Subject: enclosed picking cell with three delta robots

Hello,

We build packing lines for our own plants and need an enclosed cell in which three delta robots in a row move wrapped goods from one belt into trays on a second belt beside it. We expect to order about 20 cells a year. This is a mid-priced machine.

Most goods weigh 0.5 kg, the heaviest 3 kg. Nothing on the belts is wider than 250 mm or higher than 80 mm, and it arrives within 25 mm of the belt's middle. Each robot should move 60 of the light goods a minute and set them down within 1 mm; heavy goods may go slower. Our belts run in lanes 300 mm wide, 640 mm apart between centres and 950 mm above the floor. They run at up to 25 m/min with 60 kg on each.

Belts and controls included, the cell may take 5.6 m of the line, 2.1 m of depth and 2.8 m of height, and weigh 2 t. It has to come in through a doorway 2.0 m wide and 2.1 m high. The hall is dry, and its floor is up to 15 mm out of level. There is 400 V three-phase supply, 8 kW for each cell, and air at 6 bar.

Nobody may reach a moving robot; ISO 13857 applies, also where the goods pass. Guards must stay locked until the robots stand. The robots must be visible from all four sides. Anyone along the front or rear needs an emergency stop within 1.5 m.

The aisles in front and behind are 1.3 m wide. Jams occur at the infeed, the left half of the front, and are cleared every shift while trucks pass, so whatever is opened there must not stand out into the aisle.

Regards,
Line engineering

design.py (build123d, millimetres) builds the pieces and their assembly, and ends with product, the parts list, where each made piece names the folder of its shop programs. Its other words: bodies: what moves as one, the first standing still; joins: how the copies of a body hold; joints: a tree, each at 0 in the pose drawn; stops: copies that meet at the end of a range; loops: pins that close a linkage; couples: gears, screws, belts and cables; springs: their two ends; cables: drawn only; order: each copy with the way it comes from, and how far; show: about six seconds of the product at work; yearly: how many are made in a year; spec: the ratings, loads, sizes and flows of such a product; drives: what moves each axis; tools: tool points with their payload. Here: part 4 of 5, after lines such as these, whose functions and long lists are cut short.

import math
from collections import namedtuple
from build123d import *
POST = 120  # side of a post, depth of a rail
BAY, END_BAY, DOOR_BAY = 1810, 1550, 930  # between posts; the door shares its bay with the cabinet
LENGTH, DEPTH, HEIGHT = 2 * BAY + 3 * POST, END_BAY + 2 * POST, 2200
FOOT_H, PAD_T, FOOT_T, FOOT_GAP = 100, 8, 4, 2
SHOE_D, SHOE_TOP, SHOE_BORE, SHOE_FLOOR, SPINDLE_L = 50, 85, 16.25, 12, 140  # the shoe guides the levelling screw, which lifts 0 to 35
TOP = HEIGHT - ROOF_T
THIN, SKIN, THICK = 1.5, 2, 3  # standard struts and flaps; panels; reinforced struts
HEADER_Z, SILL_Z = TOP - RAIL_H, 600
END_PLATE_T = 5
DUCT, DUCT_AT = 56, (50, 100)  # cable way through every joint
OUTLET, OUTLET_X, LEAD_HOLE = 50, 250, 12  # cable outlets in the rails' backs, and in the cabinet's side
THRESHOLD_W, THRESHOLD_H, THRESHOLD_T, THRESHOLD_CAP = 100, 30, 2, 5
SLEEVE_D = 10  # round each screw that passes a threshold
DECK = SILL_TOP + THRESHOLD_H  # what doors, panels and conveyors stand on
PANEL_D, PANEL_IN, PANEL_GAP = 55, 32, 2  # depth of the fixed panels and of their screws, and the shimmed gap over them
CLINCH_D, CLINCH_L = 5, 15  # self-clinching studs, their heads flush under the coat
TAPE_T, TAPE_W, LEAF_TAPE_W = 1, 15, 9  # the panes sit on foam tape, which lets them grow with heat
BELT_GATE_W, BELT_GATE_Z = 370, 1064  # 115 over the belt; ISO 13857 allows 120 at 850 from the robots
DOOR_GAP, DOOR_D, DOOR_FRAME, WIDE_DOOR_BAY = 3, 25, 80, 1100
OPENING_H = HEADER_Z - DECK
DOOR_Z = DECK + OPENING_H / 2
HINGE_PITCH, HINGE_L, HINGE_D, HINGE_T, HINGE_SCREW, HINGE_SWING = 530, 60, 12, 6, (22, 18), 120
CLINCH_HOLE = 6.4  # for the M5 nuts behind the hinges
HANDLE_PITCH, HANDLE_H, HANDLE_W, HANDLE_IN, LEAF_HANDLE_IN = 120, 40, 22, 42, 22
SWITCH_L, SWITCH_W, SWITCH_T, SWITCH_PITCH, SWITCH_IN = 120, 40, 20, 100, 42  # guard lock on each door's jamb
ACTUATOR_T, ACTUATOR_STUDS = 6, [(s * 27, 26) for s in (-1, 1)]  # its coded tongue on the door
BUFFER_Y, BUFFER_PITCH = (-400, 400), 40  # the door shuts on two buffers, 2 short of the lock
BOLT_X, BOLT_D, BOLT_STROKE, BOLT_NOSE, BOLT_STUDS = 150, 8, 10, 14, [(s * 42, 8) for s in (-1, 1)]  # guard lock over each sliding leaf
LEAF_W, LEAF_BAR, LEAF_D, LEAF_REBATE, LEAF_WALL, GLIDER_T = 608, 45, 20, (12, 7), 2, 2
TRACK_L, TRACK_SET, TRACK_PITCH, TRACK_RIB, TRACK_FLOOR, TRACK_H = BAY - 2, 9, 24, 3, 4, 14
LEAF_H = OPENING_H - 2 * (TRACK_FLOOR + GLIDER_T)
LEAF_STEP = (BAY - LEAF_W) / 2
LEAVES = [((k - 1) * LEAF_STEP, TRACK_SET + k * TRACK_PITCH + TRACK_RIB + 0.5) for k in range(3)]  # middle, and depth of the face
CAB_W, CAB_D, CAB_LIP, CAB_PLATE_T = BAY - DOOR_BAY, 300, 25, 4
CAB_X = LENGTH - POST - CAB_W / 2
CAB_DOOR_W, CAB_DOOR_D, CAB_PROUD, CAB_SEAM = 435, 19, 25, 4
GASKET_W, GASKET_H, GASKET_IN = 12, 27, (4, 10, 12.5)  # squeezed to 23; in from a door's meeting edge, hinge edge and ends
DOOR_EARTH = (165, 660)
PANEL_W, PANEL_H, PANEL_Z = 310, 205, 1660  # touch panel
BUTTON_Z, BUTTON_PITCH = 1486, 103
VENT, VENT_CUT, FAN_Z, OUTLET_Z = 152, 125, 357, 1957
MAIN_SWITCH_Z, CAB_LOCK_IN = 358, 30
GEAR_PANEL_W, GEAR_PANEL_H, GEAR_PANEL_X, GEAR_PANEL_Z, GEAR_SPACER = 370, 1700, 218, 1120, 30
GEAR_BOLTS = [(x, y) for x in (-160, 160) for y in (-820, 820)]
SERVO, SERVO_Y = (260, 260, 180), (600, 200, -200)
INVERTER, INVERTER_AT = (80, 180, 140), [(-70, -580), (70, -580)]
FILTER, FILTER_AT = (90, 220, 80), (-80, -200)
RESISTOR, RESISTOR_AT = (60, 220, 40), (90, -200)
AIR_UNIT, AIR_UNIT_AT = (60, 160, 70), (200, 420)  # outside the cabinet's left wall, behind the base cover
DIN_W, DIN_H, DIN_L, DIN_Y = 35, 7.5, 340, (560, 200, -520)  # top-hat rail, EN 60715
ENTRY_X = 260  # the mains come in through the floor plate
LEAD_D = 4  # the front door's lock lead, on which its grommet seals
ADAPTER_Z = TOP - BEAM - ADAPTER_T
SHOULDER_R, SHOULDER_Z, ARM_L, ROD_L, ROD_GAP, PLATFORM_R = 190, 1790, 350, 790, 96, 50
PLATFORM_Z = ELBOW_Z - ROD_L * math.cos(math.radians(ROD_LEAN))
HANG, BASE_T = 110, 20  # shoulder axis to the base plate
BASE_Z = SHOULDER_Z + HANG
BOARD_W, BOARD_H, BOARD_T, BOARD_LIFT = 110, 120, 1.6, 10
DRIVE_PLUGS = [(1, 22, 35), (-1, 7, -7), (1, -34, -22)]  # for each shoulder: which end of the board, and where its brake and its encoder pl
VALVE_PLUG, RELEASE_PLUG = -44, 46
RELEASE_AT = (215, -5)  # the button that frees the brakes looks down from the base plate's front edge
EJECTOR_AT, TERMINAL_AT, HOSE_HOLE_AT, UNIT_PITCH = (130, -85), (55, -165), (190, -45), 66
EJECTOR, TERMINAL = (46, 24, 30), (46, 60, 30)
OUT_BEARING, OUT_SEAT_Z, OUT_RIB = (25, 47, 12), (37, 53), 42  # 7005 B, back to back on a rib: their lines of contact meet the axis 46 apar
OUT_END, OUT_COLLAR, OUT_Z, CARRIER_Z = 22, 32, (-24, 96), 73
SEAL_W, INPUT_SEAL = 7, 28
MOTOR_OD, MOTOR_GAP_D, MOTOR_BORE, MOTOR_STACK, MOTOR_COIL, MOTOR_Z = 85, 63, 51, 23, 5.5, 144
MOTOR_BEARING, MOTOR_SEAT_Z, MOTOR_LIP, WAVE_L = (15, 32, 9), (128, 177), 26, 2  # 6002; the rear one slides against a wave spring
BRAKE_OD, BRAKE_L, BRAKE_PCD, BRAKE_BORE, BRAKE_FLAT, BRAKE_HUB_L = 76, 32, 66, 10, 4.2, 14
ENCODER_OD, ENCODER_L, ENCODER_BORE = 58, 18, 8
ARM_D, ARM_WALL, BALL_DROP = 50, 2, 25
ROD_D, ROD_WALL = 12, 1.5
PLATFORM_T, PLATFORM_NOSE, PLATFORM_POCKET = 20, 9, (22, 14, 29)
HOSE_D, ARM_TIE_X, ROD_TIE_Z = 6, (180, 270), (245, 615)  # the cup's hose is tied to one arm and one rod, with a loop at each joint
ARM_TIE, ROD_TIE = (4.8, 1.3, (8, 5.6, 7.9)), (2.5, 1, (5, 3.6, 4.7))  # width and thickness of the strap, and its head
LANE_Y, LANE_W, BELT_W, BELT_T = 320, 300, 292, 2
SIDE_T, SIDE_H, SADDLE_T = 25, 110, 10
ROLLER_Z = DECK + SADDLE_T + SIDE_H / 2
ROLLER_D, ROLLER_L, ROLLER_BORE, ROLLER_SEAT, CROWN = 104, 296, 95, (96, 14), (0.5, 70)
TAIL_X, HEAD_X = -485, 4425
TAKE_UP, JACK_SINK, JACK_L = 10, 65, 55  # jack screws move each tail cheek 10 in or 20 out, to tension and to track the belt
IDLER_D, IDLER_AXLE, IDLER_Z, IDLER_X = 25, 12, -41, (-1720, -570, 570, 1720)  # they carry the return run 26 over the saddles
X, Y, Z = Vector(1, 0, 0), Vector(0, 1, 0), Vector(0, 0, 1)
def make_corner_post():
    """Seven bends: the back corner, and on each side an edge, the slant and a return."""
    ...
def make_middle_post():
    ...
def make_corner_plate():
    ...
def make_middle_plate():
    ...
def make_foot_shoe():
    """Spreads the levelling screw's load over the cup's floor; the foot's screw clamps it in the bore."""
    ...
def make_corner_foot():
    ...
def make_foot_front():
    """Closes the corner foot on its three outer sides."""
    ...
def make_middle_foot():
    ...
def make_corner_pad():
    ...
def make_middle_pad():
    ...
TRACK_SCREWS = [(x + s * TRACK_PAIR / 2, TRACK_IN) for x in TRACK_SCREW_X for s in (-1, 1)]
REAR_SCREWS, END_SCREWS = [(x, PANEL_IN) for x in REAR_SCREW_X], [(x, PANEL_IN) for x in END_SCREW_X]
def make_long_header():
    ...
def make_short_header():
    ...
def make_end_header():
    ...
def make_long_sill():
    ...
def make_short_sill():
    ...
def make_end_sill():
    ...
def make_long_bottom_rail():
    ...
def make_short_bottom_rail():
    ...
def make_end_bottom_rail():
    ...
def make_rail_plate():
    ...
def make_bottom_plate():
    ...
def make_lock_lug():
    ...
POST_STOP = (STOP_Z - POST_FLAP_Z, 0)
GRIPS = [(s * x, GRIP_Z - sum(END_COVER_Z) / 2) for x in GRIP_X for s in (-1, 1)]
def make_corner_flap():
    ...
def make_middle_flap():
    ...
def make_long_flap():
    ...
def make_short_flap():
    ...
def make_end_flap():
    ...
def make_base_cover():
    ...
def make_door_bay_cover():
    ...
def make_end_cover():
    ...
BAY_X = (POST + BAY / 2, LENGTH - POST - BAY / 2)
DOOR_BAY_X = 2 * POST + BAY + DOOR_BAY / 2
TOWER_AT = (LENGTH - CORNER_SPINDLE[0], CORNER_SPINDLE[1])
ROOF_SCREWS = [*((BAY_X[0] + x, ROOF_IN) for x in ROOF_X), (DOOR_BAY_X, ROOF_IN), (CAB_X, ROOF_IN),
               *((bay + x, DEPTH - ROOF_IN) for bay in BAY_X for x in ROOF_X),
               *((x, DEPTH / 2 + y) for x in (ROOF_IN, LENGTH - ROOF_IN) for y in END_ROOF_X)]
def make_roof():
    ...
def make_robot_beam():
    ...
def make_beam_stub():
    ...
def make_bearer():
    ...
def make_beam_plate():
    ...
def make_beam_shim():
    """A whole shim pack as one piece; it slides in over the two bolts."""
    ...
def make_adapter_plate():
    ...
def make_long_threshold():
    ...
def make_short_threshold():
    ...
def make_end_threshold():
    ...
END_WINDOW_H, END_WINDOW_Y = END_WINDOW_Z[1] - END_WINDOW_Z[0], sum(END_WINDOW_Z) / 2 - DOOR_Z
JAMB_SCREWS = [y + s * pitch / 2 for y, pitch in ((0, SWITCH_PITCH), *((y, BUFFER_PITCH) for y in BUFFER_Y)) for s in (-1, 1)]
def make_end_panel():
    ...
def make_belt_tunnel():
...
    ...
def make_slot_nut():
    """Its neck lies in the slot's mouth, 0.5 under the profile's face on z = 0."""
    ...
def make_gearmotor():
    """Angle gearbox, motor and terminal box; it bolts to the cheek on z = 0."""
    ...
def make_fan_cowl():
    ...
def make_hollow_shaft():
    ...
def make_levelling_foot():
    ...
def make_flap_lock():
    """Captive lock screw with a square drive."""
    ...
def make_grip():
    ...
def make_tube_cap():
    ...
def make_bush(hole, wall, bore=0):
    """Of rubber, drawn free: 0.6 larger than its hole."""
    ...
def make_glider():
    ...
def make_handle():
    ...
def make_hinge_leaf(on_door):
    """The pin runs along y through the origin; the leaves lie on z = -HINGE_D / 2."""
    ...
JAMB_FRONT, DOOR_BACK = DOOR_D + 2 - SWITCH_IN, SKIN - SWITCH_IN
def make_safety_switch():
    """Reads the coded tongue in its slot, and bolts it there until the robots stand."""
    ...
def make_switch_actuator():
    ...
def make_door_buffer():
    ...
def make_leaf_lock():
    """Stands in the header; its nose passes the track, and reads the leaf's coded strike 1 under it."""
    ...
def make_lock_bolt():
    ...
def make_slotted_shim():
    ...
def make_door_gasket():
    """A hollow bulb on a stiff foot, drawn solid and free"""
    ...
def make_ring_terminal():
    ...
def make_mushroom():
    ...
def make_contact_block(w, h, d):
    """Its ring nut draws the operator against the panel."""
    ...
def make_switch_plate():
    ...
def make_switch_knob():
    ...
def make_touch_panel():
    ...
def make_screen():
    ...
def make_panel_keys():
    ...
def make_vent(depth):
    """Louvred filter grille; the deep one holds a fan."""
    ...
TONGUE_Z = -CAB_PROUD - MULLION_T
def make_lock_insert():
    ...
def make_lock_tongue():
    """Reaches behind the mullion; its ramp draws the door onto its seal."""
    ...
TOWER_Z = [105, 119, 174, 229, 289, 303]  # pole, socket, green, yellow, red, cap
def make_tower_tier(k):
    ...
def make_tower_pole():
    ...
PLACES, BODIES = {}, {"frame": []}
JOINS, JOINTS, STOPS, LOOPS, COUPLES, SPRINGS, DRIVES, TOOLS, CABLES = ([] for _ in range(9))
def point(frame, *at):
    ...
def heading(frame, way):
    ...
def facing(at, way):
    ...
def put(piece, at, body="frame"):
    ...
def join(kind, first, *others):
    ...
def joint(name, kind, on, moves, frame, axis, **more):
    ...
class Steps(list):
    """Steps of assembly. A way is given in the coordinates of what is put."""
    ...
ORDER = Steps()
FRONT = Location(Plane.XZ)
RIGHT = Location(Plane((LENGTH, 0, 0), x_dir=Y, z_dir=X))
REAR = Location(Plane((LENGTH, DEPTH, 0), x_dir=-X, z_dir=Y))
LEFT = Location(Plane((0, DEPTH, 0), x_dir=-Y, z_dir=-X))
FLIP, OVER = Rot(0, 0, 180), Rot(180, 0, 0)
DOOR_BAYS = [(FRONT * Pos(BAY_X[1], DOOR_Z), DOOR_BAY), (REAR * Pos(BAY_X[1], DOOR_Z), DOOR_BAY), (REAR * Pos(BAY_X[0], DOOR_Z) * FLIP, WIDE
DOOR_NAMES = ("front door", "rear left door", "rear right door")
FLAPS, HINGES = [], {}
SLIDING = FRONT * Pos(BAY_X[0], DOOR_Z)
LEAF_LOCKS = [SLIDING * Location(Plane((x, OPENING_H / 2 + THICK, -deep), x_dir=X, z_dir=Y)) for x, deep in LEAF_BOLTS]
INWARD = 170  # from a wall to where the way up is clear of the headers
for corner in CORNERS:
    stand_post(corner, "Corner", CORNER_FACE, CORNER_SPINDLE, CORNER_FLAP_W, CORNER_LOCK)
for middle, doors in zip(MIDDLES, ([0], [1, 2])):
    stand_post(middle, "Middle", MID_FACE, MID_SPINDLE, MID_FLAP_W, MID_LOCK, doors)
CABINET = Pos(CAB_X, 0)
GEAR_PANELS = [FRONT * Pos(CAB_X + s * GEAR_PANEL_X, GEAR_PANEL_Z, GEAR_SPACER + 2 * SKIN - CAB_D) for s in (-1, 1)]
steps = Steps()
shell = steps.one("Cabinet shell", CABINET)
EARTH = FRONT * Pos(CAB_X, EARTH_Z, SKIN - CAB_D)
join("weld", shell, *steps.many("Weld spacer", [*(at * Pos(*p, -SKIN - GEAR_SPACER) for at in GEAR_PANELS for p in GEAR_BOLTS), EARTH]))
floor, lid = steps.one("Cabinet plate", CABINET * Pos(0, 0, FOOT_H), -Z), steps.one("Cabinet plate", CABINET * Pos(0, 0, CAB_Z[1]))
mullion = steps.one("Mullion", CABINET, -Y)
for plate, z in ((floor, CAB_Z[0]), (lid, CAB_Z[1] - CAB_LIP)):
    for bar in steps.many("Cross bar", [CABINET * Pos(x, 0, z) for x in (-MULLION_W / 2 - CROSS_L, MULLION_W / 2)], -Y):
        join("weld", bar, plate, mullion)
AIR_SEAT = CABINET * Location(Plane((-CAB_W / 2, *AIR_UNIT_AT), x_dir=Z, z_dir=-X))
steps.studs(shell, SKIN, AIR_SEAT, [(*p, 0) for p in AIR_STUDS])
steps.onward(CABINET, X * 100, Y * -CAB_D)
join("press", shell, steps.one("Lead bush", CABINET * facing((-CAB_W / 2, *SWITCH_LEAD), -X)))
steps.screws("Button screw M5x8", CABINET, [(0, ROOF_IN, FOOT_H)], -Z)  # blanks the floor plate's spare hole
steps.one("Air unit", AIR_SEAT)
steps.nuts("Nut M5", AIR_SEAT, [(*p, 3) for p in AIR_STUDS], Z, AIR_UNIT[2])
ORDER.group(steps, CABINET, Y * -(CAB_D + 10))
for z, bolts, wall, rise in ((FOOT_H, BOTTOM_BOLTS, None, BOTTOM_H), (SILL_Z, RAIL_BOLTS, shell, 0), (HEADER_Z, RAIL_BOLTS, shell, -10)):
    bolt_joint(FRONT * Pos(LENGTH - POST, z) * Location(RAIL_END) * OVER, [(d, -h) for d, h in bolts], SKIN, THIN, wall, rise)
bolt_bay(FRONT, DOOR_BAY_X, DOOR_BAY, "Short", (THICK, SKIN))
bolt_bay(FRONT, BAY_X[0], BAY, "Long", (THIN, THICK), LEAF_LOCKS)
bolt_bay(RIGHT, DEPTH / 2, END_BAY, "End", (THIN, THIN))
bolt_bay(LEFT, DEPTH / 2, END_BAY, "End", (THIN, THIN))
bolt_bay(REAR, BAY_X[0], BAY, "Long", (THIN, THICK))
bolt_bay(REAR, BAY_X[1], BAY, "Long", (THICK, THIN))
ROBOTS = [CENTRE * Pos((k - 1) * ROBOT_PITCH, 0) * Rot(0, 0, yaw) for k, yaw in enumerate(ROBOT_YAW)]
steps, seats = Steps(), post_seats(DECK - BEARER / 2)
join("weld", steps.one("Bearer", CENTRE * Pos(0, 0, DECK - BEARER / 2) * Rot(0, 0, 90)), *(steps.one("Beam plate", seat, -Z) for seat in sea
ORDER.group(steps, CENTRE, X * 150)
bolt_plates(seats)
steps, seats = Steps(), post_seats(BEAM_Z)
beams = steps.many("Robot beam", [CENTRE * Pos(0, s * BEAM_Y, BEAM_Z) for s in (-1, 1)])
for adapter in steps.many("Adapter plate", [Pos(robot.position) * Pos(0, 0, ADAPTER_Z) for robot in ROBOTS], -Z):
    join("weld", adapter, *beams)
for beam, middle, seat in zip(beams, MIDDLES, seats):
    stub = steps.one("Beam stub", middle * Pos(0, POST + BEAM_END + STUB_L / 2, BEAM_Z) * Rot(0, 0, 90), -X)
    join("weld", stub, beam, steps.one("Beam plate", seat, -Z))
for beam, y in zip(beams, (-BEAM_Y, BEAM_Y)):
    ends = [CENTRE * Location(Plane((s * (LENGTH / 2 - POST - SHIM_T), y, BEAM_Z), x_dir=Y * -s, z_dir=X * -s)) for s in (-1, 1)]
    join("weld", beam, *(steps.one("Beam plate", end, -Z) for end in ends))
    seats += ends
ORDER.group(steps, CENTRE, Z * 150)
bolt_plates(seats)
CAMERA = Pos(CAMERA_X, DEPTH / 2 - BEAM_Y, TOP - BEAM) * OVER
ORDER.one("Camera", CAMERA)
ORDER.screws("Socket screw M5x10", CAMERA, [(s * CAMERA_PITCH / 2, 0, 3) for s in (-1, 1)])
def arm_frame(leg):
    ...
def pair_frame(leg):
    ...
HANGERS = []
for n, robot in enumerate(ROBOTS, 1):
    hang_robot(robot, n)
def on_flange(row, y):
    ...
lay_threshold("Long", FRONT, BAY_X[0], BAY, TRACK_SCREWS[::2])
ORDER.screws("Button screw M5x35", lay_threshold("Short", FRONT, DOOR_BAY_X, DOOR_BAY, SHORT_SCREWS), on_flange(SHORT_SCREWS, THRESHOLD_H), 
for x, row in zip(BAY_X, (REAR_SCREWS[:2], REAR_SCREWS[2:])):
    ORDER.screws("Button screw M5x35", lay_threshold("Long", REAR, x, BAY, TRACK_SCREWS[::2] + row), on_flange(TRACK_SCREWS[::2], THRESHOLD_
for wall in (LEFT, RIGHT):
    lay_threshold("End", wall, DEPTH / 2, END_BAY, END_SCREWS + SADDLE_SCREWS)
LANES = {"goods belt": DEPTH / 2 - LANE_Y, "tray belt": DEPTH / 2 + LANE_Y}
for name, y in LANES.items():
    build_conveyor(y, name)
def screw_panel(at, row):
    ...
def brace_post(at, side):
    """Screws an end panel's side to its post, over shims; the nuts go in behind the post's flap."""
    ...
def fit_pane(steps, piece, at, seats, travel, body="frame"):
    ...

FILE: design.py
for wall in (LEFT, RIGHT):
    at, steps = wall * Pos(DEPTH / 2, DOOR_Z), Steps()
    panel = steps.one("End panel", at)
    join("weld", panel, *steps.many("Belt tunnel", [at * Pos(x, BELT_GATE_Z - DOOR_Z) for x in (-LANE_Y, LANE_Y)]))
    fit_pane(steps, "End pane", at * Pos(0, END_WINDOW_Y, -SKIN), [panel], 60)
    ORDER.group(steps, at, Z * (PANEL_D + 5), Y * 300)
    screw_panel(wall * Pos(DEPTH / 2, DECK), END_SCREWS)
    for side in (-1, 1):
        brace_post(at, side)
for (at, bay), piece, x, row in zip(DOOR_BAYS[1:], ("Wide rear panel", "Narrow rear panel"), BAY_X[::-1], (REAR_SCREWS[2:], REAR_SCREWS[:2])):
    ORDER.one(piece, at * Pos(bay / 2, 0), Z, PANEL_D + 5)
    screw_panel(REAR * Pos(x, DECK), row)


def fit_handle(steps, at, grip, body):
    handle = steps.one("Handle", at, body=body)
    steps.screws("Button screw M6x12", at, [(0, s * HANDLE_PITCH / 2, -grip) for s in (-1, 1)], -Z, body)
    steps.onward(at, Z * -DOOR_D)
    return handle


DOOR_SWITCHES = []

for k, ((at, bay), name) in enumerate(zip(DOOR_BAYS, DOOR_NAMES)):
    leaf, steps, piece = at * Pos((bay - BAY) / 2, 0), Steps(), "Door" if bay == DOOR_BAY else "Wide door"
    jamb = leaf * Location(Plane((bay / 2 + bool(k), 0, -SWITCH_IN), x_dir=Y, z_dir=-X))
    tongue = jamb * Pos(0, 0, bool(k))
    door = steps.one(piece, leaf, body=name)
    steps.studs(door, SKIN, tongue, [(x, DOOR_BACK, z) for x, z in ACTUATOR_STUDS], Y, name)
    join("press", door, *steps.nuts("Clinch nut M5", leaf, [(*hole.at[:2], -SKIN) for hole in hinge_holes(bay)], travel=DOOR_D, body=name))
    fit_pane(steps, f"{piece} pane", leaf * Pos(0, 0, -SKIN), [door], 30, name)
    fit_handle(steps, leaf * Pos(bay / 2 - DOOR_GAP - HANDLE_IN, 0), SKIN, name)
    ORDER.group(steps, leaf, Z * -INWARD)
    ORDER.onward(leaf, lift=HEIGHT)
    ORDER.screws("Button screw M5x12", leaf, [(*hole.at[:2], HINGE_T) for hole in hinge_holes(bay)], Z, name)
    lock = ORDER.take([put("Safety switch", jamb), put("Switch actuator", tongue, name)], jamb, Y, INWARD)
    ORDER.onward(leaf, X * -40, lift=HEIGHT)
    ORDER.nuts("Nut M5", tongue, [(x, DOOR_BACK + ACTUATOR_T, z) for x, z in ACTUATOR_STUDS], Y, INWARD + 30, name)
    ORDER.onward(leaf, lift=HEIGHT)
    buffers = ORDER.many("Door buffer", [jamb * Pos(y, 0) for y in BUFFER_Y], Y, 30)
    ORDER.onward(jamb, Z * 30, Y * INWARD, lift=HEIGHT)
    ORDER.nuts("Nut M5", jamb, [(y, 0, -SKIN) for y in JAMB_SCREWS], travel=CAB_LIP + 10)
    ORDER.onward(leaf, Z * (-INWARD if k else POST), lift=HEIGHT)
    ORDER.screws("Socket screw M5x30", jamb, [(y, 0, SWITCH_T) for y in JAMB_SCREWS])
    ORDER.onward(leaf, Z * -INWARD, lift=HEIGHT)
    DOOR_SWITCHES.append(jamb)
    joint(name, "hinge", "frame", name, at * Pos((DOOR_GAP - BAY) / 2, 0, HINGE_D / 2), -Y, range=[0, HINGE_SWING], holds_by=lock)
    STOPS += [{"joint": name, "at": 0, "between": [door, buffers[0]]}, {"joint": name, "at": HINGE_SWING, "between": [door, HINGES[k][1][0]]}]

# Sliding leaves, which go in together with their tracks; the upper track is then screwed up to the header
steps, leaves = Steps(), []
steps.one("Track", SLIDING * Pos(0, -OPENING_H / 2))
for k, (x, deep) in enumerate(LEAVES):
    at, name, frame = SLIDING * Pos(x, 0, -deep), f"leaf {k + 1}", Steps()
    rails = [frame.one(piece, at * turn * Pos(0, -LEAF_H / 2), -Y, 60, name) for piece, turn in (("Leaf rail", Pos()), ("Lock rail", FLIP))]
    stiles = [frame.one("Handle stile" if s == k - 1 else "Leaf stile", at * Rot(0, 0, 90 * s) * Pos(0, -LEAF_W / 2), -Y, 60, name) for s in (-1, 1)]
    for stile in stiles:
        join("weld", stile, *rails)
    fit_pane(frame, "Leaf pane", at * Pos(0, 0, -LEAF_LEDGE[1]), rails + stiles, 15, name)
    join("glue", rails[0], *frame.many("Glider", [at * Pos(s * (LEAF_W / 2 - 80), -(LEAF_H + GLIDER_T) / 2, -LEAF_D / 2) for s in (-1, 1)], -Y, 10, name))
    strike = frame.one("Leaf strike", at * facing((BOLT_X, LEAF_H / 2, -LEAF_D / 2), Y), Z, 15, name)
    join("glue", rails[1], strike)
    handle = k != 1 and fit_handle(frame, at * Pos((k - 1) * (LEAF_W / 2 - LEAF_HANDLE_IN), 0), LEAF_WALL, name)
    steps.group(frame, at, Y * 20)
    leaves.append((name, at, stiles, handle, strike))
steps.one("Track", SLIDING * FLIP * Pos(0, -OPENING_H / 2), -Y)
ORDER.group(steps, SLIDING, Z * (THRESHOLD_W + 10))
ORDER.screws("Button screw M5x40", SLIDING, on_flange(TRACK_SCREWS[::2], TRACK_FLOOR - OPENING_H / 2), Y)
ORDER.screws("Button screw M5x8", SLIDING, on_flange(TRACK_SCREWS, OPENING_H / 2 - TRACK_FLOOR), -Y)
ORDER.onward(SLIDING, Z * -POST, lift=HEIGHT)
HANDLE_EDGE = LEAF_HANDLE_IN + HANDLE_W / 2
for (name, at, stiles, _, strike), lock, low, high, first, last in zip(
        leaves, LEAF_LOCKS, (0, -LEAF_STEP, HANDLE_EDGE - LEAF_STEP), (2 * LEAF_STEP - HANDLE_EDGE, LEAF_STEP - HANDLE_EDGE, 0),
        ([leaves[0][2][0], "Corner post-1"], [leaves[1][2][0], "Corner post-1"], [leaves[2][3], leaves[1][2][1]]),
        ([leaves[0][2][1], leaves[2][3]], [leaves[1][2][1], leaves[2][3]], [leaves[2][2][1], "Middle post-1"])):
    bolt = name.replace("leaf", "bolt")
    pair = ORDER.take([put("Leaf lock", lock), put("Lock bolt", lock, bolt)], lock, Z, 45)
    ORDER.onward(lock, Y * -POST)
    ORDER.nuts("Nut M5", lock, [(*p, 4) for p in BOLT_STUDS], Z, 45)
    ORDER.onward(lock, Y * -POST)
    joint(bolt, "slide", "frame", bolt, lock, Z, range=[0, BOLT_STROKE], holds_by=pair)
    joint(name, "slide", "frame", name, at, X, range=[low, high], after={bolt: BOLT_STROKE}, holds_by=[pair[1], strike])
    STOPS += [{"joint": name, "at": low, "between": first}, {"joint": name, "at": high, "between": last}, *({"joint": bolt, "at": end, "between": pair} for end in (0, BOLT_STROKE))]

# The cabinet's gear
DIN_UNITS = {"Motion controller": (0, -95, (110, 100, 110)), "Safety controller": (0, 0, (70, 100, 110)), "Power supply": (0, 77, (80, 125, 120)),
             "Fuse module": (0, 136, (36, 90, 120)), "Branch breaker": (2, -60, (54, 90, 75)),
             "Breaker": (1, 110, (54, 90, 75)), "Contactor": (1, 40, (45, 80, 95)), "Second contactor": (1, -15, (45, 80, 95)), "Terminal row": (1, -95, (90, 60, 55))}
UNITS = {}  # the middle of each unit's front, and its size
for at, piece, units, holes in zip(GEAR_PANELS, ("Drive panel", "Supply panel"), (DRIVE_UNITS, SUPPLY_UNITS), (DRIVE_PANEL_HOLES, SUPPLY_PANEL_HOLES)):
    steps = Steps()
    steps.one(piece, at)
    steps.nuts("Nut M5", at, [(*hole.at[:2], -SKIN) for hole in holes], travel=CAB_DOOR_D)
    for name, size, spot in units:
        UNITS[steps.one(name, at * Pos(*spot) * Rot(0, 0, 90))] = Vector(point(at, *spot, size[2])), size
        steps.screws("Socket screw M5x12", at, [(*p, 3) for p in unit_screws(size, spot)])
    if units is SUPPLY_UNITS:
        rails = steps.many("DIN rail", [at * Pos(0, y) for y in DIN_Y])
        for name, (row, x, size) in sorted(DIN_UNITS.items(), key=lambda unit: unit[1][1]):
            unit = steps.one(name.replace("Second c", "C"), at * Pos(x, DIN_Y[row]), X, DIN_L / 2 + size[0] / 2 - x)
            join("clamp", rails[row], unit)
            UNITS[unit] = Vector(point(at, x, DIN_Y[row], size[2])), size
        steps.screws("Button screw M5x10", at, [(x, y, 1) for x in DIN_SCREW_X for y in DIN_Y])
    ORDER.group(steps, at, Z * CAB_D)
    ORDER.screws("Socket screw M8x12", at, [(*p, 0) for p in GEAR_BOLTS])
ORDER.screws("Socket screw M8x12", EARTH, [(0, 0, GEAR_SPACER)])
ENTRY = CABINET * Pos(ENTRY_X, CAB_D / 2, FOOT_H) * OVER
ORDER.one("Cable gland", ENTRY)
ORDER.one("Gland nut", ENTRY * Pos(0, 0, -CAB_PLATE_T), -Z, 2 * CAB_LIP)


def fit_control(steps, at, front, back, sheet, body="frame"):
    steps.unit(front, at, Z, 20, body)
    steps.one(back, at * Pos(0, 0, -sheet), -Z, 15, body)


CAB_DOORS = [FRONT * Pos(CAB_X + s * (CAB_DOOR_W + CAB_SEAM) / 2, CAB_DOOR_MID, CAB_PROUD) for s in (-1, 1)]
CAB_NAMES, CAB_SWING = ("left cabinet door", "right cabinet door"), (140, 180)
for at, name, s, swing in zip(CAB_DOORS, CAB_NAMES, (-1, 1), CAB_SWING):
    steps = Steps()
    door, vent = steps.one(name.capitalize(), at, body=name), at * Pos(0, (FAN_Z if s < 0 else OUTLET_Z) - CAB_DOOR_MID)
    earth = at * Pos(s * DOOR_EARTH[0], DOOR_EARTH[1], -SKIN) * Rot(0, 180, 0)
    steps.studs(door, SKIN, earth, [(0, 0, 0)], Z, name)
    steps.one("Ring terminal", earth, Z, 30, name)
    steps.one("Nut M5", earth * Pos(0, 0, 1), Z, 30, name)
    join("glue", door, steps.one("Door gasket", at * Pos(s * (GASKET_IN[0] - GASKET_IN[1]) / 2, 0, -SKIN), -Z, 40, name))
    steps.one("Filter fan" if s < 0 else "Outlet filter", vent, Z, 70, name)
    steps.screws("Button screw M4x8", vent, [(*p, -SKIN) for p in VENT_SCREWS], -Z, name)
    if s < 0:
        panel = at * Pos(0, PANEL_Z - CAB_DOOR_MID)
        join("glue", *steps.unit(["Touch panel", "Screen", "Panel keys"], panel, Z, 50, name))
        steps.screws("Button screw M4x8", panel, [(*p, -SKIN) for p in PANEL_SCREWS], -Z, name)
        for k, colour in zip((-1, 0, 1), ("Green", "Blue", "Red")):
            fit_control(steps, at * Pos(k * BUTTON_PITCH, BUTTON_Z - CAB_DOOR_MID), ["Button collar", f"{colour} button"], "Contact block", SKIN, name)
    else:
        fit_control(steps, at * Pos(0, MAIN_SWITCH_Z - CAB_DOOR_MID), ["Switch plate", "Switch knob"], "Switch block", SKIN, name)
        lock = at * Pos(*CAB_LOCK)
        pair = steps.take([put("Lock housing", lock, name), put("Lock insert", lock, "cabinet lock")], lock)
        steps.one("Lock nut", lock * Pos(0, 0, -SKIN), -Z, 35, name)
        steps.one("Lock tongue", lock, -Z, 10, "cabinet lock")
        steps.one("Washer M5", lock * Pos(0, 0, TONGUE_Z - 3) * OVER, Z, 10, "cabinet lock")
        steps.screws("Socket screw M5x10", lock, [(0, 0, TONGUE_Z - 4)], -Z, "cabinet lock")
    ORDER.group(steps, at, *([Z * 80] if s < 0 else [X * 20, Z * 80]))
    pivot = CABINET * Pos(s * PIVOT[0], PIVOT[1])
    join("press", floor, ORDER.one("Grooved pin 6x16", pivot * Pos(0, 0, FOOT_H), -Z, 20))
    join("press", lid, ORDER.one("Grooved pin 6x16", pivot * Pos(0, 0, TOP) * OVER, -Z, 20))
    first = {"cabinet lock": 90, **({CAB_NAMES[1]: 90} if s < 0 else {})}
    joint(name, "hinge", "frame", name, pivot * Pos(0, 0, CAB_DOOR_MID), Z * s, range=[0, swing], after=first)
joint("cabinet lock", "hinge", CAB_NAMES[1], "cabinet lock", lock, Z, range=[0, 90], holds_by=pair)

# Roof, tower, flaps and covers
ORDER.one("Roof", Pos(0, 0, TOP))
ORDER.screws("Button screw M5x8", Pos(), [(*p, HEIGHT) for p in ROOF_SCREWS])
ORDER.unit(["Tower pole", "Tower socket", "Green light", "Yellow light", "Red light", "Tower cap"], Pos(*TOWER_AT, HEIGHT))
STOP_BUTTONS = []
for piece, at, height, locks in FLAPS:
    steps = Steps()
    flap = steps.one(piece, at)
    if piece in ("Corner flap", "Middle flap"):
        STOP_BUTTONS.append(at * Pos(*POST_STOP))
        fit_control(steps, STOP_BUTTONS[-1], ["Stop collar", "Stop mushroom"], "Stop contacts", THIN)
    if piece == "End cover":
        join("snap", flap, *steps.many("Grip", [at * Pos(*p) for p in GRIPS]))
    swing = {"at": point(at, 0, -height / 2, 0), "axis": heading(at, X), "angle": 45}
    if len(steps) > 1:
        ORDER.group(steps, at, Z * 70, turn=swing)
    else:
        ORDER.append({**steps[0], "turn": swing})
    ORDER.many("Flap lock", [at * Pos(*p) for p in locks])


# ---- Cables and hoses

BEND = 4.5  # radius of a bend, in diameters
POWER, SIGNAL, MAINS, AIR, EARTH_WIRE, STO = "orange rubber", "#3d7a46 plastic", "grey rubber", "#8f9397 plastic", "#9fc43a plastic", "yellow plastic"


def lay(d, finish, *corners):
    """From corner to corner; a corner is a point of the frame, or (body, point)."""
    bodies, points = zip(*((c[0], Vector(c[1])) if isinstance(list(c)[0], str) else ("frame", Vector(c)) for c in corners))
    ways = [(b - a).normalized() for a, b in zip(points, points[1:])]
    through = [(bodies[0], points[0], ways[0])]
    for body, corner, before, after in zip(bodies[1:], points[1:], ways, ways[1:]):
        back = BEND * d * math.tan(math.radians(before.get_angle(after)) / 2)
        through += [(body, corner - before * back, before), (body, corner + after * back, after)]
    through.append((bodies[-1], points[-1], ways[-1]))
    CABLES.append({"d": d, "finish": finish, "through": [[body, point(Pos(), *at), heading(Pos(), way)] for body, at, way in through]})


def spots(frame, *points, body="frame"):
    return [(body, point(frame, *at)) for at in points]


def side_port(unit, side, shift, y, lead):
    """A terminal in the side, top or bottom of a cabinet unit, and the first corner beyond it."""
    front, (w, h, _) = UNITS[unit]
    at = front + (side * w / 2 + Z * shift if side.X else side * h / 2 + X * shift) + Y * (y - front.Y)
    return [at, at + side * lead]


def front_port(unit, x, z, y):
    at = UNITS[unit][0] + Vector(x, 0, z)
    return [at, Vector(at.X, y, at.Z)]


def link(d, finish, y, first, second):
    """Between the fronts of two units: (unit, x, z) each."""
    lay(d, finish, *front_port(*first, y), *front_port(*second, y)[::-1])


DUCT_Y, DUCT_Z, LOW_DUCT_Z, LANE = DUCT_AT[0], HEADER_Z + DUCT_AT[1], SILL_Z + DUCT_AT[1], 13
CAB_LEFT, CAB_RIGHT, RUN_Z = CAB_X - CAB_W / 2, CAB_X + CAB_W / 2, ADAPTER_Z - 35
SAFETY, MOTION, SUPPLY, FUSES, TERMINALS = "Safety controller-1", "Motion controller-1", "Power supply-1", "Fuse module-1", "Terminal row-1"
AIR_LANES, AIR_RISER = (DUCT_Y - LANE, DUCT_Y - 6, DUCT_Y + LANE), LENGTH / 2 + 28


def wire_robot(robot, n, outlet):
    top, servo, lane = robot * Pos(0, 0, BASE_Z + BASE_T), f"Servo drive-{n}", DUCT_Y + (n - 2) * LANE
    high, fan_out, plug = RUN_Z - BASE_Z - BASE_T, 120 + 30 * n, BOARD_LIFT + BOARD_T + 4

    def header(dz, deep=lane):
        """Along the header, out of its back and through the robot's hanger."""
        return [(outlet, deep, DUCT_Z + dz), (outlet, 2 * POST, DUCT_Z + dz), *spots(HANGERS[n - 1], *((0, y, ADAPTER_Z - RUN_Z - dz) for y in (100, -60)))]

    def from_servo(dz, shift, lead):
        port = side_port(servo, X, shift, fan_out, lead)
        return [*port, (port[1].X, fan_out, DUCT_Z + dz), (CAB_LEFT + 100, lane, DUCT_Z + dz)]

    trunk, valve = Vector(*TERMINAL_AT) + (-10, -14), Vector(*EJECTOR_AT)
    lay(10, POWER, *from_servo(LANE, -30, 70), *header(LANE), *spots(top, trunk + Z * (high + LANE), trunk + Z * TERMINAL[2]))
    lay(8, SIGNAL, *from_servo(0, 30, 40), *header(0), *spots(top, (150, 0, high), (150, 0, plug), (BOARD_W / 2, 0, plug)))
    air, deep, low = Vector(point(AIR_SEAT, AIR_UNIT[1] / 2, 18 * (n - 2), AIR_UNIT[2] / 2)), AIR_LANES[n - 1], LOW_DUCT_Z + 10 * (n - 2)
    lay(6, AIR, air, (air.X, air.Y, low), (DOOR_BAY_X + OUTLET_X, air.Y, low), (DOOR_BAY_X + OUTLET_X, deep, low), (AIR_RISER, deep, low), (AIR_RISER, deep, DUCT_Z - LANE),
        *header(-LANE, deep), *spots(top, valve + (14, 0, high - LANE), valve + (14, 0, EJECTOR[2])))
    lay(3, SIGNAL, *spots(top, (*RELEASE_AT, 14), (*RELEASE_AT, 45), (110, RELEASE_PLUG + 4, 45), (78, RELEASE_PLUG, plug), (BOARD_W / 2, RELEASE_PLUG, plug)))
    lay(3, SIGNAL, *spots(top, valve + (-16, EJECTOR[1] / 2, plug), (valve.X - 16, VALVE_PLUG, plug), (BOARD_W / 2, VALVE_PLUG, plug)))
    for a, entry, (end, *seats) in zip(LEG_ANGLES, ((10, 18), (-10, 18), (10, -18)), DRIVE_PLUGS):
        leg, entry = top * Rot(0, 0, a), Vector(*TERMINAL_AT) + entry
        axis = -HANG - BASE_T
        lay(7, POWER, *spots(leg, (*MOTOR_LEAD_AT, axis + MOTOR_OD / 2), (*MOTOR_LEAD_AT, 75)), *spots(top, entry + Z * 75, entry + Z * TERMINAL[2]))
        for t, case, rise, y in zip((-4, 5), (BRAKE_OD, ENCODER_OD), (42, 52), seats):
            lead, reach = Vector(*SIGNAL_LEAD_AT) + Y * t, 92 + (t if a else -t)
            lay(4, SIGNAL, *spots(leg, lead + Z * (axis + case / 2), lead + Z * rise),
                *spots(top, *([(reach, -95, rise)] if a == LEG_ANGLES[2] else []), (end * reach, y, plug), (end * BOARD_W / 2, y, plug)))
    arm, rod, beside = arm_frame(robot), pair_frame(robot) * Pos(0, (ROD_D + HOSE_D - ROD_GAP) / 2), (ARM_D + HOSE_D) / 2
    lay(HOSE_D, AIR, *spots(top, valve + (-12, 0, EJECTOR[2]), valve + (-12, 0, 62), (*HOSE_HOLE_AT, 62), (*HOSE_HOLE_AT, -55)),
        *spots(arm, (-20, -30, -HOSE_HOLE_AT[1]), (90, 0, -HOSE_HOLE_AT[1]), (150, 0, beside), (280, 0, beside), (ARM_L + 55, 12, beside + 3), body=f"arm {n}a"),
        *spots(rod, (45, 0, ROD_L - 70), (0, 0, ROD_L - 160), (0, 0, 230), body=f"rod {n}a2"),
        *spots(robot * Pos(0, 0, PLATFORM_Z), (0, 0, 120), (0, 0, PLATFORM_T / 2 + 4), body=f"platform {n}"))


for n, (robot, outlet) in enumerate(zip(ROBOTS, (BAY_X[0] - OUTLET_X, BAY_X[0] + 3 * OUTLET_X, DOOR_BAY_X + OUTLET_X)), 1):
    wire_robot(robot, n, outlet)


def to_duct(unit, shift, y, dz, deep, way):
    """From the top of a controller to the headers' duct, on the left or on the right."""
    start, over = side_port(unit, Z, shift, y, 0)[0], 25 * (way < 0 <= dz)
    return [start, (start.X, y, DUCT_Z + dz + over), *([(CAB_LEFT + 100, deep, DUCT_Z + dz + over)] if over else []), (CAB_X + way * (CAB_W / 2 - 40), deep, DUCT_Z + dz)]


def riser(button, side, wall):
    """From a stop button's contacts up its post, to the duct of one wall."""
    start = Vector(point(button, 21, side * 8, -THIN - 28))
    return [start, point(wall, Plane(wall).to_local_coords(start).X, DUCT_Z + LOOP_DZ, -LOOP_Y)]


# Stop buttons, in one two-channel loop round the frame; door switches, camera and tower
LOOP, LOOP_Y, LOOP_DZ = [STOP_BUTTONS[k] for k in (1, 2, 5, 3, 0, 4)], DUCT_Y + 4, -21
lay(5, MAINS, *to_duct(SAFETY, 25, 200, LOOP_DZ, LOOP_Y, 1), *riser(LOOP[0], 1, FRONT)[::-1])
for first, second, wall in zip(LOOP, LOOP[1:], (RIGHT, REAR, REAR, LEFT, FRONT)):
    lay(5, MAINS, *riser(first, -1, wall), *riser(second, 1, wall)[::-1])
lay(5, MAINS, *to_duct(SAFETY, -25, 175, LOOP_DZ, LOOP_Y, -1), *riser(LOOP[-1], -1, FRONT)[::-1])
ENDS = [[Vector(point(lock, s * 32, 8, 28)) for s in (-1, 1)] for lock in LEAF_LOCKS]
for first, second in zip(ENDS, ENDS[1:]):
    lay(4, MAINS, first[1], first[1] + X * 100, second[0] - X * 100, second[0])
outlet, start = BAY_X[0] - 3 * OUTLET_X, ENDS[-1][1]
lay(4, MAINS, *to_duct(SAFETY, -15, 235, -15, DUCT_Y - 18, -1), (start.X + 95, DUCT_Y - 18, DUCT_Z - 15), start + X * 40, start)
lay(5, SIGNAL, *to_duct(MOTION, -30, 240, 0, DUCT_Y - 23, -1), (outlet - 10, DUCT_Y - 23, DUCT_Z), (outlet - 10, 2 * POST, DUCT_Z), *spots(CAMERA, (0, 90, 25), (0, 20, 25)))
lay(6, SIGNAL, *to_duct(MOTION, 30, 175, 20, DUCT_Y, 1), (CAB_RIGHT + 10, DUCT_Y, DUCT_Z + 20), (*TOWER_AT, DUCT_Z + 20), (*TOWER_AT, HEIGHT + TOWER_Z[0]))
for switch, outlet, dz in zip(DOOR_SWITCHES[1:], (BAY_X[0] + OUTLET_X, BAY_X[1] - OUTLET_X), (0, 10)):
    start, z = Vector(point(switch, 0, 18, 9)) + Z * SWITCH_L / 2, DUCT_Z + dz
    lay(4, MAINS, *to_duct(SAFETY, 10 - dz, 200, dz, DUCT_Y, 1), (LENGTH - DUCT_Y, DUCT_Y, z), (LENGTH - DUCT_Y, DEPTH - DUCT_Y, z), (outlet, DEPTH - DUCT_Y, z),
        (outlet, DEPTH - INWARD, z), (outlet, DEPTH - INWARD, HEADER_Z - 50), (start.X, start.Y, HEADER_Z - 50), start)
port = side_port(SAFETY, -Z, -20, 180, GEAR_PANEL_Z + DIN_Y[0] - 50 - SWITCH_LEAD[1])
lay(LEAD_D, MAINS, *port, (port[1].X, 76, SWITCH_LEAD[1]), (CAB_LEFT + 70, 76, SWITCH_LEAD[1]), (CAB_LEFT + 30, *SWITCH_LEAD),
    (CAB_LEFT - 26, *SWITCH_LEAD), *spots(DOOR_SWITCHES[0], (SWITCH_L / 2 + 20, 0, 26), (SWITCH_L / 2, 0, 9)))

# Conveyor motors: through the right sill, and out beside each belt
for k, (y, s) in enumerate(zip(LANES.values(), (-1, 1)), 1):
    port, z, beside = side_port(f"Inverter-{k}", Z, 0, 170, 0)[0], LOW_DUCT_Z - s * 8, y - LANE_W / 2 - SIDE_T - 5
    box = Vector(HEAD_X - 290, beside - 63, ROLLER_Z - 108)
    lay(8, POWER, port, (port.X, port.Y, z), (CAB_X + 100, DUCT_Y, z), (LENGTH - DUCT_Y, DUCT_Y, z), (LENGTH - DUCT_Y, DEPTH / 2, z), (LENGTH - 230, DEPTH / 2, z),
        (LENGTH - 230, beside, z), (LENGTH - 230, beside, DECK + 40), (LENGTH + 40, beside, DECK + 40), (LENGTH + 40, box.Y, box.Z), box)

# Supply: gland, main switch, terminals, breaker, filter, contactors, drives
SWITCH_BACK = CAB_DOORS[1] * Pos(0, MAIN_SWITCH_Z - CAB_DOOR_MID, -SKIN - 45)
HINGE_SIDE = CAB_RIGHT - 40
lay(10, MAINS, point(ENTRY, 0, 0, 40), point(ENTRY, 0, 0, -100), (HINGE_SIDE, 120, 200), (HINGE_SIDE, 120, 640), (HINGE_SIDE, 22, 640),
    *spots(SWITCH_BACK, (150, 162, 0), (12, 162, 0), (12, 30, 0), body=CAB_NAMES[1]))
lay(10, MAINS, *side_port(TERMINALS, -Z, 20, 235, 150), (HINGE_SIDE, 150, 1140), (HINGE_SIDE, 22, 1000),
    *spots(SWITCH_BACK, (165, 440, 0), (-12, 440, 0), (-12, 30, 0), body=CAB_NAMES[1]))
link(9, MAINS, 95, (TERMINALS, 0, 0), ("Breaker-1", 0, 25))
link(9, MAINS, 110, ("Breaker-1", 0, -25), ("Mains filter-1", 20, 80))
link(9, MAINS, 125, ("Mains filter-1", -20, 80), ("Contactor-2", 0, -22))
for z in (10, 17, 24):
    link(4, "black plastic", 140, ("Contactor-2", 0, z), ("Contactor-1", 0, z))
link(8, MAINS, 100, ("Breaker-1", 15, 0), (SUPPLY, 25, -30))
lay(9, MAINS, *side_port("Contactor-1", -Z, 0, 245, 55), side_port("Servo drive-2", X, -95, 245, 0)[0])
for upper, lower in (("Servo drive-1", "Servo drive-2"), ("Servo drive-2", "Servo drive-3")):
    for x, d, finish in ((60, 9, MAINS), (100, 7, MAINS), (-60, 6, SIGNAL), (0, 5, STO)):  # mains, DC link, fieldbus, safe torque off
        lay(d, finish, side_port(upper, -Z, x, 220, 0)[0], side_port(lower, Z, x, 220, 0)[0])
link(9, MAINS, 80, ("Contactor-1", 0, -22), ("Branch breaker-1", 0, 25))
for k, (x, _) in enumerate(INVERTER_AT, 1):
    link(7, MAINS, 65 + 10 * k, ("Branch breaker-1", 30 - 20 * k, 10 * k - 35), (f"Inverter-{k}", 0, 40 * k - 20))
    for shift, d, finish in ((-25, 5, STO), (25, 6, SIGNAL)):
        lay(d, finish, side_port("Servo drive-3", -Z, x + shift, 230, 0)[0], side_port(f"Inverter-{k}", Z, shift, 230, 0)[0])
lay(6, MAINS, *side_port("Servo drive-3", X, -80, 120, 396), UNITS["Braking resistor-1"][0] - Z * 80)
lay(8, AIR, *spots(AIR_SEAT, (40 - AIR_UNIT_AT[1], 0, AIR_UNIT[2] / 2), (-AIR_UNIT[1] / 2, 0, AIR_UNIT[2] / 2)))

# 24 V, safe torque off, fieldbus, the doors' controls, and earth
for z, finish in ((23, "red plastic"), (30, "blue plastic")):
    link(4, finish, 120, (SUPPLY, 15, z), (FUSES, 0, z))
link(5, SIGNAL, 110, (FUSES, -8, 14), (SAFETY, 15, 14))
link(5, SIGNAL, 100, (FUSES, 8, 5), (MOTION, 30, 5))
for n in (1, 2, 3):
    link(5, SIGNAL, 62 - 7 * n, (FUSES, 12 - 6 * n, -10 * n), (f"Servo drive-{n}", 90, 0))
link(5, STO, 55, (SAFETY, -15, -20), ("Servo drive-1", 90, -70))
link(4, SIGNAL, 125, (SAFETY, -15, 30), (MOTION, 30, 30))
for unit, shift in (("Contactor-1", 0), ("Contactor-2", 22)):
    lay(4, SIGNAL, *side_port(SAFETY, -Z, shift, 220, 60), *side_port(unit, Z, 0, 220, 60)[::-1])
lay(6, SIGNAL, side_port(MOTION, -X, 0, 245, 0)[0], side_port("Servo drive-1", X, -40, 245, 0)[0])
LEFT_DOOR, hinge = CAB_DOORS[0] * Pos(0, -CAB_DOOR_MID), 45 - CAB_DOOR_W / 2
port = side_port(MOTION, Z, 0, 200, 190)
lay(7, SIGNAL, *port, (port[1].X, 110, port[1].Z), (CAB_LEFT + 45, 110, port[1].Z), (CAB_LEFT + 45, 60, 1850),
    *spots(LEFT_DOOR, (hinge, 1730, -22), (hinge, PANEL_Z, -22), (19 - PANEL_W / 2, PANEL_Z, -22), body=CAB_NAMES[0]))
for x in (-BUTTON_PITCH, 0, BUTTON_PITCH):
    lay(4, SIGNAL, *spots(LEFT_DOOR, (x, PANEL_Z + 19 - PANEL_H / 2, -28), (x, BUTTON_Z + 21, -28), body=CAB_NAMES[0]))
lay(4, SIGNAL, *spots(LEFT_DOOR, (-50, PANEL_Z + 19 - PANEL_H / 2, -15), (-50, FAN_Z + VENT_CUT / 2 - 0.5, -15), body=CAB_NAMES[0]))
lay(4, EARTH_WIRE, *side_port(TERMINALS, -X, 0, 234, 78), point(EARTH, 0, 6.5, GEAR_SPACER + 2))
for at, name, s in zip(CAB_DOORS, CAB_NAMES, (-1, 1)):
    start = Vector(point(GEAR_PANELS[s > 0], s * GEAR_BOLTS[-1][0], GEAR_BOLTS[-1][1], 8))
    lay(4, EARTH_WIRE, start, (start.X, 40, start.Z), *spots(at, *((s * DOOR_EARTH[0], DOOR_EARTH[1] + up, -SKIN - 3) for up in (60, 16)), body=name))


def copies(piece, shape):
    return [at * shape for at in PLACES[piece]]


if __name__ == "__main__":
    assembly = Compound(children=[
        *copies("Corner post", make_corner_post()),  # Corner post
        *copies("Middle post", make_middle_post()),  # Middle post
        *copies("Corner plate", make_corner_plate()),  # Corner plate
        *copies("Middle plate", make_middle_plate()),  # Middle plate
        *copies("Corner foot", make_corner_foot()),  # Corner foot
        *copies("Foot front", make_foot_front()),  # Foot front
        *copies("Middle foot", make_middle_foot()),  # Middle foot
        *copies("Foot shoe", make_foot_shoe()),  # Foot shoe
        *copies("Corner pad", make_corner_pad()),  # Corner pad
        *copies("Middle pad", make_middle_pad()),  # Middle pad
        *copies("Long header", make_long_header()),  # Long header
        *copies("Short header", make_short_header()),  # Short header
        *copies("End header", make_end_header()),  # End header
        *copies("Long sill", make_long_sill()),  # Long sill
        *copies("Short sill", make_short_sill()),  # Short sill
        *copies("End sill", make_end_sill()),  # End sill
        *copies("Long bottom rail", make_long_bottom_rail()),  # Long bottom rail
        *copies("Short bottom rail", make_short_bottom_rail()),  # Short bottom rail
        *copies("End bottom rail", make_end_bottom_rail()),  # End bottom rail
        *copies("Rail plate", make_rail_plate()),  # Rail plate
        *copies("Bottom plate", make_bottom_plate()),  # Bottom plate
        *copies("Lock lug", make_lock_lug()),  # Lock lug
        *copies("Corner flap", make_corner_flap()),  # Corner flap
        *copies("Middle flap", make_middle_flap()),  # Middle flap
        *copies("Long flap", make_long_flap()),  # Long flap
        *copies("Short flap", make_short_flap()),  # Short flap
        *copies("End flap", make_end_flap()),  # End flap
        *copies("Base cover", make_base_cover()),  # Base cover
        *copies("Door bay cover", make_door_bay_cover()),  # Door bay cover
        *copies("End cover", make_end_cover()),  # End cover
        *copies("Roof", make_roof()),  # Roof
        *copies("End panel", make_end_panel()),  # End panel
        *copies("Belt tunnel", make_belt_tunnel()),  # Belt tunnel
        *copies("Wide rear panel", make_wide_rear_panel()),  # Wide rear panel
        *copies("Narrow rear panel", make_narrow_rear_panel()),  # Narrow rear panel
        *copies("Door", make_door()),  # Door
        *copies("Wide door", make_wide_door()),  # Wide door
        *copies("Cabinet shell", make_cabinet_shell()),  # Cabinet shell
        *copies("Left cabinet door", make_left_cabinet_door()),  # Left cabinet door
        *copies("Right cabinet door", make_right_cabinet_door()),  # Right cabinet door
        *copies("Cabinet plate", make_cabinet_plate()),  # Cabinet plate
        *copies("Mullion", make_mullion()),  # Mullion
        *copies("Cross bar", make_cross_bar()),  # Cross bar
        *copies("Robot beam", make_robot_beam()),  # Robot beam
        *copies("Beam stub", make_beam_stub()),  # Beam stub
        *copies("Bearer", make_bearer()),  # Bearer
        *copies("Beam plate", make_beam_plate()),  # Beam plate

        *copies("Beam shim", make_beam_shim()),  # Beam shim
        *copies("Adapter plate", make_adapter_plate()),  # Adapter plate
        *copies("Drive panel", make_drive_panel()),  # Drive panel
        *copies("Supply panel", make_supply_panel()),  # Supply panel
        *copies("Long threshold", make_long_threshold()),  # Long threshold
        *copies("Short threshold", make_short_threshold()),  # Short threshold
        *copies("End threshold", make_end_threshold()),  # End threshold
        *copies("Track", make_track()),  # Track
        *copies("Leaf rail", make_leaf_rail()),  # Leaf rail
        *copies("Lock rail", make_lock_rail()),  # Lock rail
        *copies("Leaf stile", make_leaf_stile()),  # Leaf stile
        *copies("Handle stile", make_handle_stile()),  # Handle stile
        *copies("End pane", make_end_pane()),  # End pane
        *copies("Door pane", make_door_pane()),  # Door pane
        *copies("Wide door pane", make_wide_door_pane()),  # Wide door pane
        *copies("Leaf pane", make_leaf_pane()),  # Leaf pane
        *copies("Base plate", make_base_plate()),  # Base plate
        *copies("Column", make_column()),  # Column
        *copies("Cowling", make_cowling()),  # Cowling
        *copies("Brake board", make_brake_board()),  # Brake board
        *copies("Board hood", make_board_hood()),  # Board hood
        *copies("Drive bracket", make_drive_bracket()),  # Drive bracket
        *copies("Output shaft", make_output_shaft()),  # Output shaft
        *copies("Motor housing", make_motor_housing()),  # Motor housing
        *copies("End shield", make_end_shield()),  # End shield
        *copies("Rotor shaft", make_rotor_shaft()),  # Rotor shaft
        *copies("Arm hub", make_arm_hub()),  # Arm hub
        *copies("Arm tube", make_arm_tube()),  # Arm tube
        *copies("Elbow", make_elbow()),  # Elbow
        *copies("Hub cap", make_hub_cap()),  # Hub cap
        *copies("Ball stud", make_ball_stud()),  # Ball stud
        *copies("Socket", make_socket()),  # Socket
        *copies("Liner", make_liner()),  # Liner
        *copies("Rod tube", make_rod_tube()),  # Rod tube
        *copies("Rod spring", make_rod_spring()),  # Rod spring
        *copies("Platform", make_platform()),  # Platform
        *copies("Front side", make_front_side()),  # Front side
        *copies("Rear side", make_rear_side()),  # Rear side
        *copies("Slider bed", make_slider_bed()),  # Slider bed
        *copies("Cheek", make_cheek()),  # Cheek
        *copies("Drive cheek", make_drive_cheek()),  # Drive cheek
        *copies("Tail cheek", make_tail_cheek()),  # Tail cheek
        *copies("Take-up plate", make_take_up_plate()),  # Take-up plate
        *copies("Roller shell", make_roller_shell()),  # Roller shell
        *copies("Roller disc", make_roller_disc()),  # Roller disc
        *copies("Tail axle", make_tail_axle()),  # Tail axle
        *copies("Drive axle", make_drive_axle()),  # Drive axle
        *copies("Leg", make_leg()),  # Leg
        *copies("Leg yoke", make_leg_yoke()),  # Leg yoke
        *copies("Saddle", make_saddle()),  # Saddle
        *copies("Key 6x40", make_key(40)),  # Key 6x40
        *copies("Key 6x20", make_key(20)),  # Key 6x20
        *copies("Shaft seal", make_shaft_seal(OUT_COLLAR, OUT_BEARING[1])),  # Shaft seal
        *copies("Input seal", make_shaft_seal(MOTOR_BEARING[0], INPUT_SEAL)),  # Input seal
        *copies("Bearing nut", make_bearing_nut()),  # Bearing nut
        *copies("Wave spring", make_round((MOTOR_BEARING[1] - 0.4, 0, WAVE_L), bore=MOTOR_LIP)),  # Wave spring
        *copies("Spring anchor", make_spring_anchor()),  # Spring anchor
        *copies("Release button", make_round((22, -BASE_T - 14, 0), (28, 0, 4))),  # Release button
        *copies("Cable hanger", make_cable_hanger()),  # Cable hanger
        *copies("Gear ring", make_gear_ring()),  # Gear ring
        *copies("Gear carrier", make_gear_carrier()),  # Gear carrier
        *copies("Gear sun", make_gear_sun()),  # Gear sun
        *copies("Stator", make_stator()),  # Stator
        *copies("Windings", make_windings()),  # Windings
        *copies("Rotor", make_rotor()),  # Rotor
        *copies("Brake body", make_brake_body()),  # Brake body
        *copies("Brake disc", make_brake_disc()),  # Brake disc
        *copies("Encoder case", make_encoder_case()),  # Encoder case
        *copies("Encoder hub", make_round((ENCODER_BORE + 8, 0.5, ENCODER_L - 2.5), bore=ENCODER_BORE)),  # Encoder hub
        *copies("Standoff", make_standoff()),  # Standoff
        *copies("Vacuum ejector", make_lugged_unit(EJECTOR, UNIT_PITCH)),  # Vacuum ejector
        *copies("Motor terminal", make_lugged_unit(TERMINAL, UNIT_PITCH)),  # Motor terminal
        *copies("Arm tie", make_hose_tie(ARM_D, *ARM_TIE)),  # Arm tie
        *copies("Rod tie", make_hose_tie(ROD_D, *ROD_TIE)),  # Rod tie
        *copies("Cup fitting", make_cup_fitting()),  # Cup fitting
        *copies("Suction cup", make_cup()),  # Suction cup
        *copies("Hose fitting", make_push_in_fitting()),  # Hose fitting
        *copies("Camera", make_camera()),  # Camera
        *copies("Belt", make_belt()),  # Belt
        *copies("Return axle", make_return_axle()),  # Return axle
        *copies("Return roller", make_round((IDLER_D, -ROLLER_L / 2, ROLLER_L / 2), bore=IDLER_AXLE + 0.1)),  # Return roller
        *copies("Slot nut", make_slot_nut()),  # Slot nut
        *copies("Gearmotor", make_gearmotor()),  # Gearmotor
        *copies("Fan cowl", make_fan_cowl()),  # Fan cowl
        *copies("Hollow shaft", make_hollow_shaft()),  # Hollow shaft
        *copies("Levelling foot", make_levelling_foot()),  # Levelling foot
        *copies("Flap lock", make_flap_lock()),  # Flap lock
        *copies("Grip", make_grip()),  # Grip
        *copies("Tube cap", make_tube_cap()),  # Tube cap
        *copies("Spacer sleeve", make_round((SLEEVE_D, 0, THRESHOLD_H - THRESHOLD_T), bore=5.3)),  # Spacer sleeve
        *copies("Outlet bush", make_bush(OUTLET, THICK)),  # Outlet bush
        *copies("Duct bush", make_bush(DUCT, END_PLATE_T + THICK)),  # Duct bush
        *copies("Lead bush", make_bush(LEAD_HOLE, SKIN, LEAD_D)),  # Lead bush
        *copies("Glider", make_glider()),  # Glider
        *copies("Handle", make_handle()),  # Handle
        *copies("Hinge post leaf", make_hinge_leaf(False)),  # Hinge post leaf
        *copies("Hinge door leaf", make_hinge_leaf(True)),  # Hinge door leaf
        *copies("Safety switch", make_safety_switch()),  # Safety switch
        *copies("Switch actuator", make_switch_actuator()),  # Switch actuator
        *copies("Door buffer", make_door_buffer()),  # Door buffer
        *copies("Leaf lock", make_leaf_lock()),  # Leaf lock
        *copies("Lock bolt", make_lock_bolt()),  # Lock bolt
        *copies("Leaf strike", make_round((BOLT_NOSE, -12, 0), (BOLT_NOSE + 4, 0, 1), bore=BOLT_D + 2)),  # Leaf strike
        *copies("Slotted shim", make_slotted_shim()),  # Slotted shim
        *copies("Door gasket", make_door_gasket()),  # Door gasket
        *copies("End pane tape", make_pane_tape(*END_PANE)),  # End pane tape
        *copies("Door pane tape", make_pane_tape(*DOOR_PANE)),  # Door pane tape
        *copies("Wide door pane tape", make_pane_tape(*WIDE_DOOR_PANE)),  # Wide door pane tape
        *copies("Leaf pane tape", make_pane_tape(*LEAF_PANE, LEAF_TAPE_W)),  # Leaf pane tape
        *copies("Ring terminal", make_ring_terminal()),  # Ring terminal
        *copies("Clinch stud M5x15", make_round((CLINCH_D, 0, CLINCH_L))),  # Clinch stud M5x15
        *copies("Stop collar", make_round((22, -THIN - 12, 0), (30, 0, 14))),  # Stop collar
        *copies("Stop mushroom", make_mushroom()),  # Stop mushroom
        *copies("Stop contacts", make_contact_block(42, 30, 44)),  # Stop contacts
        *copies("Button collar", make_round((22, -12, 0), (30, 0, 8))),  # Button collar
        *copies("Green button", make_round((23, 8, 11))),  # Green button
        *copies("Blue button", make_round((23, 8, 11))),  # Blue button
        *copies("Red button", make_round((23, 8, 11))),  # Red button
        *copies("Contact block", make_contact_block(30, 42, 44)),  # Contact block
        *copies("Switch plate", make_switch_plate()),  # Switch plate
        *copies("Switch knob", make_switch_knob()),  # Switch knob
        *copies("Switch block", make_contact_block(54, 60, 62)),  # Switch block
        *copies("Touch panel", make_touch_panel()),  # Touch panel
        *copies("Screen", make_screen()),  # Screen
        *copies("Panel keys", make_panel_keys()),  # Panel keys
        *copies("Filter fan", make_vent(60)),  # Filter fan
        *copies("Outlet filter", make_vent(20)),  # Outlet filter
        *copies("Lock housing", make_round((22, -18, 0), (28, 0, 4), bore=12)),  # Lock housing
        *copies("Lock insert", make_lock_insert()),  # Lock insert
        *copies("Lock nut", make_round((27, -5, 0), bore=22)),  # Lock nut
        *copies("Lock tongue", make_lock_tongue()),  # Lock tongue
        *copies("Tower pole", make_tower_pole()),  # Tower pole
        *copies("Tower socket", make_tower_tier(0)),  # Tower socket
        *copies("Green light", make_tower_tier(1)),  # Green light
        *copies("Yellow light", make_tower_tier(2)),  # Yellow light
        *copies("Red light", make_tower_tier(3)),  # Red light
        *copies("Tower cap", make_tower_tier(4)),  # Tower cap
        *copies("Weld spacer", make_round((40, 0, 3), (18, 3, GEAR_SPACER), bore=8)),  # Weld spacer
        *copies("Servo drive", make_panel_unit(SERVO)),  # Servo drive
        *copies("Inverter", make_panel_unit(INVERTER)),  # Inverter
        *copies("Mains filter", make_panel_unit(FILTER)),  # Mains filter
        *copies("Braking resistor", make_panel_unit(RESISTOR)),  # Braking resistor
        *copies("Air unit", make_panel_unit(AIR_UNIT)),  # Air unit
        *copies("DIN rail", make_din_rail()),  # DIN rail
        *copies("Motion controller", make_din_unit(*DIN_UNITS["Motion controller"][2])),  # Motion controller
        *copies("Safety controller", make_din_unit(*DIN_UNITS["Safety controller"][2])),  # Safety controller
        *copies("Power supply", make_din_unit(*DIN_UNITS["Power supply"][2])),  # Power supply
        *copies("Breaker", make_din_unit(*DIN_UNITS["Breaker"][2])),  # Breaker
        *copies("Contactor", make_din_unit(*DIN_UNITS["Contactor"][2])),  # Contactor
        *copies("Branch breaker", make_din_unit(*DIN_UNITS["Branch breaker"][2])),  # Branch breaker
        *copies("Fuse module", make_din_unit(*DIN_UNITS["Fuse module"][2])),  # Fuse module
        *copies("Terminal row", make_din_unit(*DIN_UNITS["Terminal row"][2])),  # Terminal row
        *copies("Cable gland", make_round((20, -12, 0), (27, 0, 24), bore=13)),  # Cable gland
        *copies("Gland nut", make_round((27, -6, 0), bore=20)),  # Gland nut
        *copies("Hex bolt M8x35", make_hex_bolt(8, 35)),  # Hex bolt M8x35
        *copies("Flange bolt M10x20", make_flange_bolt(20)),  # Flange bolt M10x20
        *copies("Hex bolt M16x140", make_hex_bolt(16, SPINDLE_L)),  # Hex bolt M16x140
        *copies("Nut M5", make_nut(5)),  # Nut M5
        *copies("Washer M5", make_round((15, 0, 1), bore=5.3)),  # Washer M5
        *copies("Clinch nut M5", make_round((CLINCH_HOLE, -0.9, 0), (8.7, 0, 2), bore=5)),  # Clinch nut M5
        *copies("Flange nut M10", make_flange_nut()),  # Flange nut M10
        *copies("Nut M16", make_nut(16)),  # Nut M16
        *copies("Socket screw M3x6", make_cap_screw(3, 6)),  # Socket screw M3x6
        *copies("Socket screw M4x40", make_cap_screw(4, 40)),  # Socket screw M4x40
        *copies("Socket screw M5x10", make_cap_screw(5, 10)),  # Socket screw M5x10
        *copies("Socket screw M5x12", make_cap_screw(5, 12)),  # Socket screw M5x12
        *copies("Socket screw M5x16", make_cap_screw(5, 16)),  # Socket screw M5x16
        *copies("Socket screw M5x25", make_cap_screw(5, 25)),  # Socket screw M5x25
        *copies("Socket screw M5x30", make_cap_screw(5, 30)),  # Socket screw M5x30
        *copies("Socket screw M5x45", make_cap_screw(5, 45)),  # Socket screw M5x45
        *copies("Socket screw M6x20", make_cap_screw(6, 20)),  # Socket screw M6x20
        *copies("Socket screw M6x120", make_cap_screw(6, 120)),  # Socket screw M6x120
        *copies("Socket screw M6x130", make_cap_screw(6, 130)),  # Socket screw M6x130
        *copies("Socket screw M8x12", make_cap_screw(8, 12)),  # Socket screw M8x12
        *copies("Socket screw M8x20", make_cap_screw(8, 20)),  # Socket screw M8x20
        *copies("Socket screw M8x30", make_cap_screw(8, 30)),  # Socket screw M8x30
        *copies("Socket screw M8x70", make_cap_screw(8, 70)),  # Socket screw M8x70
        *copies("Socket screw M10x40", make_cap_screw(10, 40)),  # Socket screw M10x40
        *copies("Socket screw M10x55", make_cap_screw(10, JACK_L)),  # Socket screw M10x55
        *copies("Socket screw M12x40", make_cap_screw(12, 40)),  # Socket screw M12x40
        *copies("Button screw M4x8", make_button_screw(4, 8)),  # Button screw M4x8
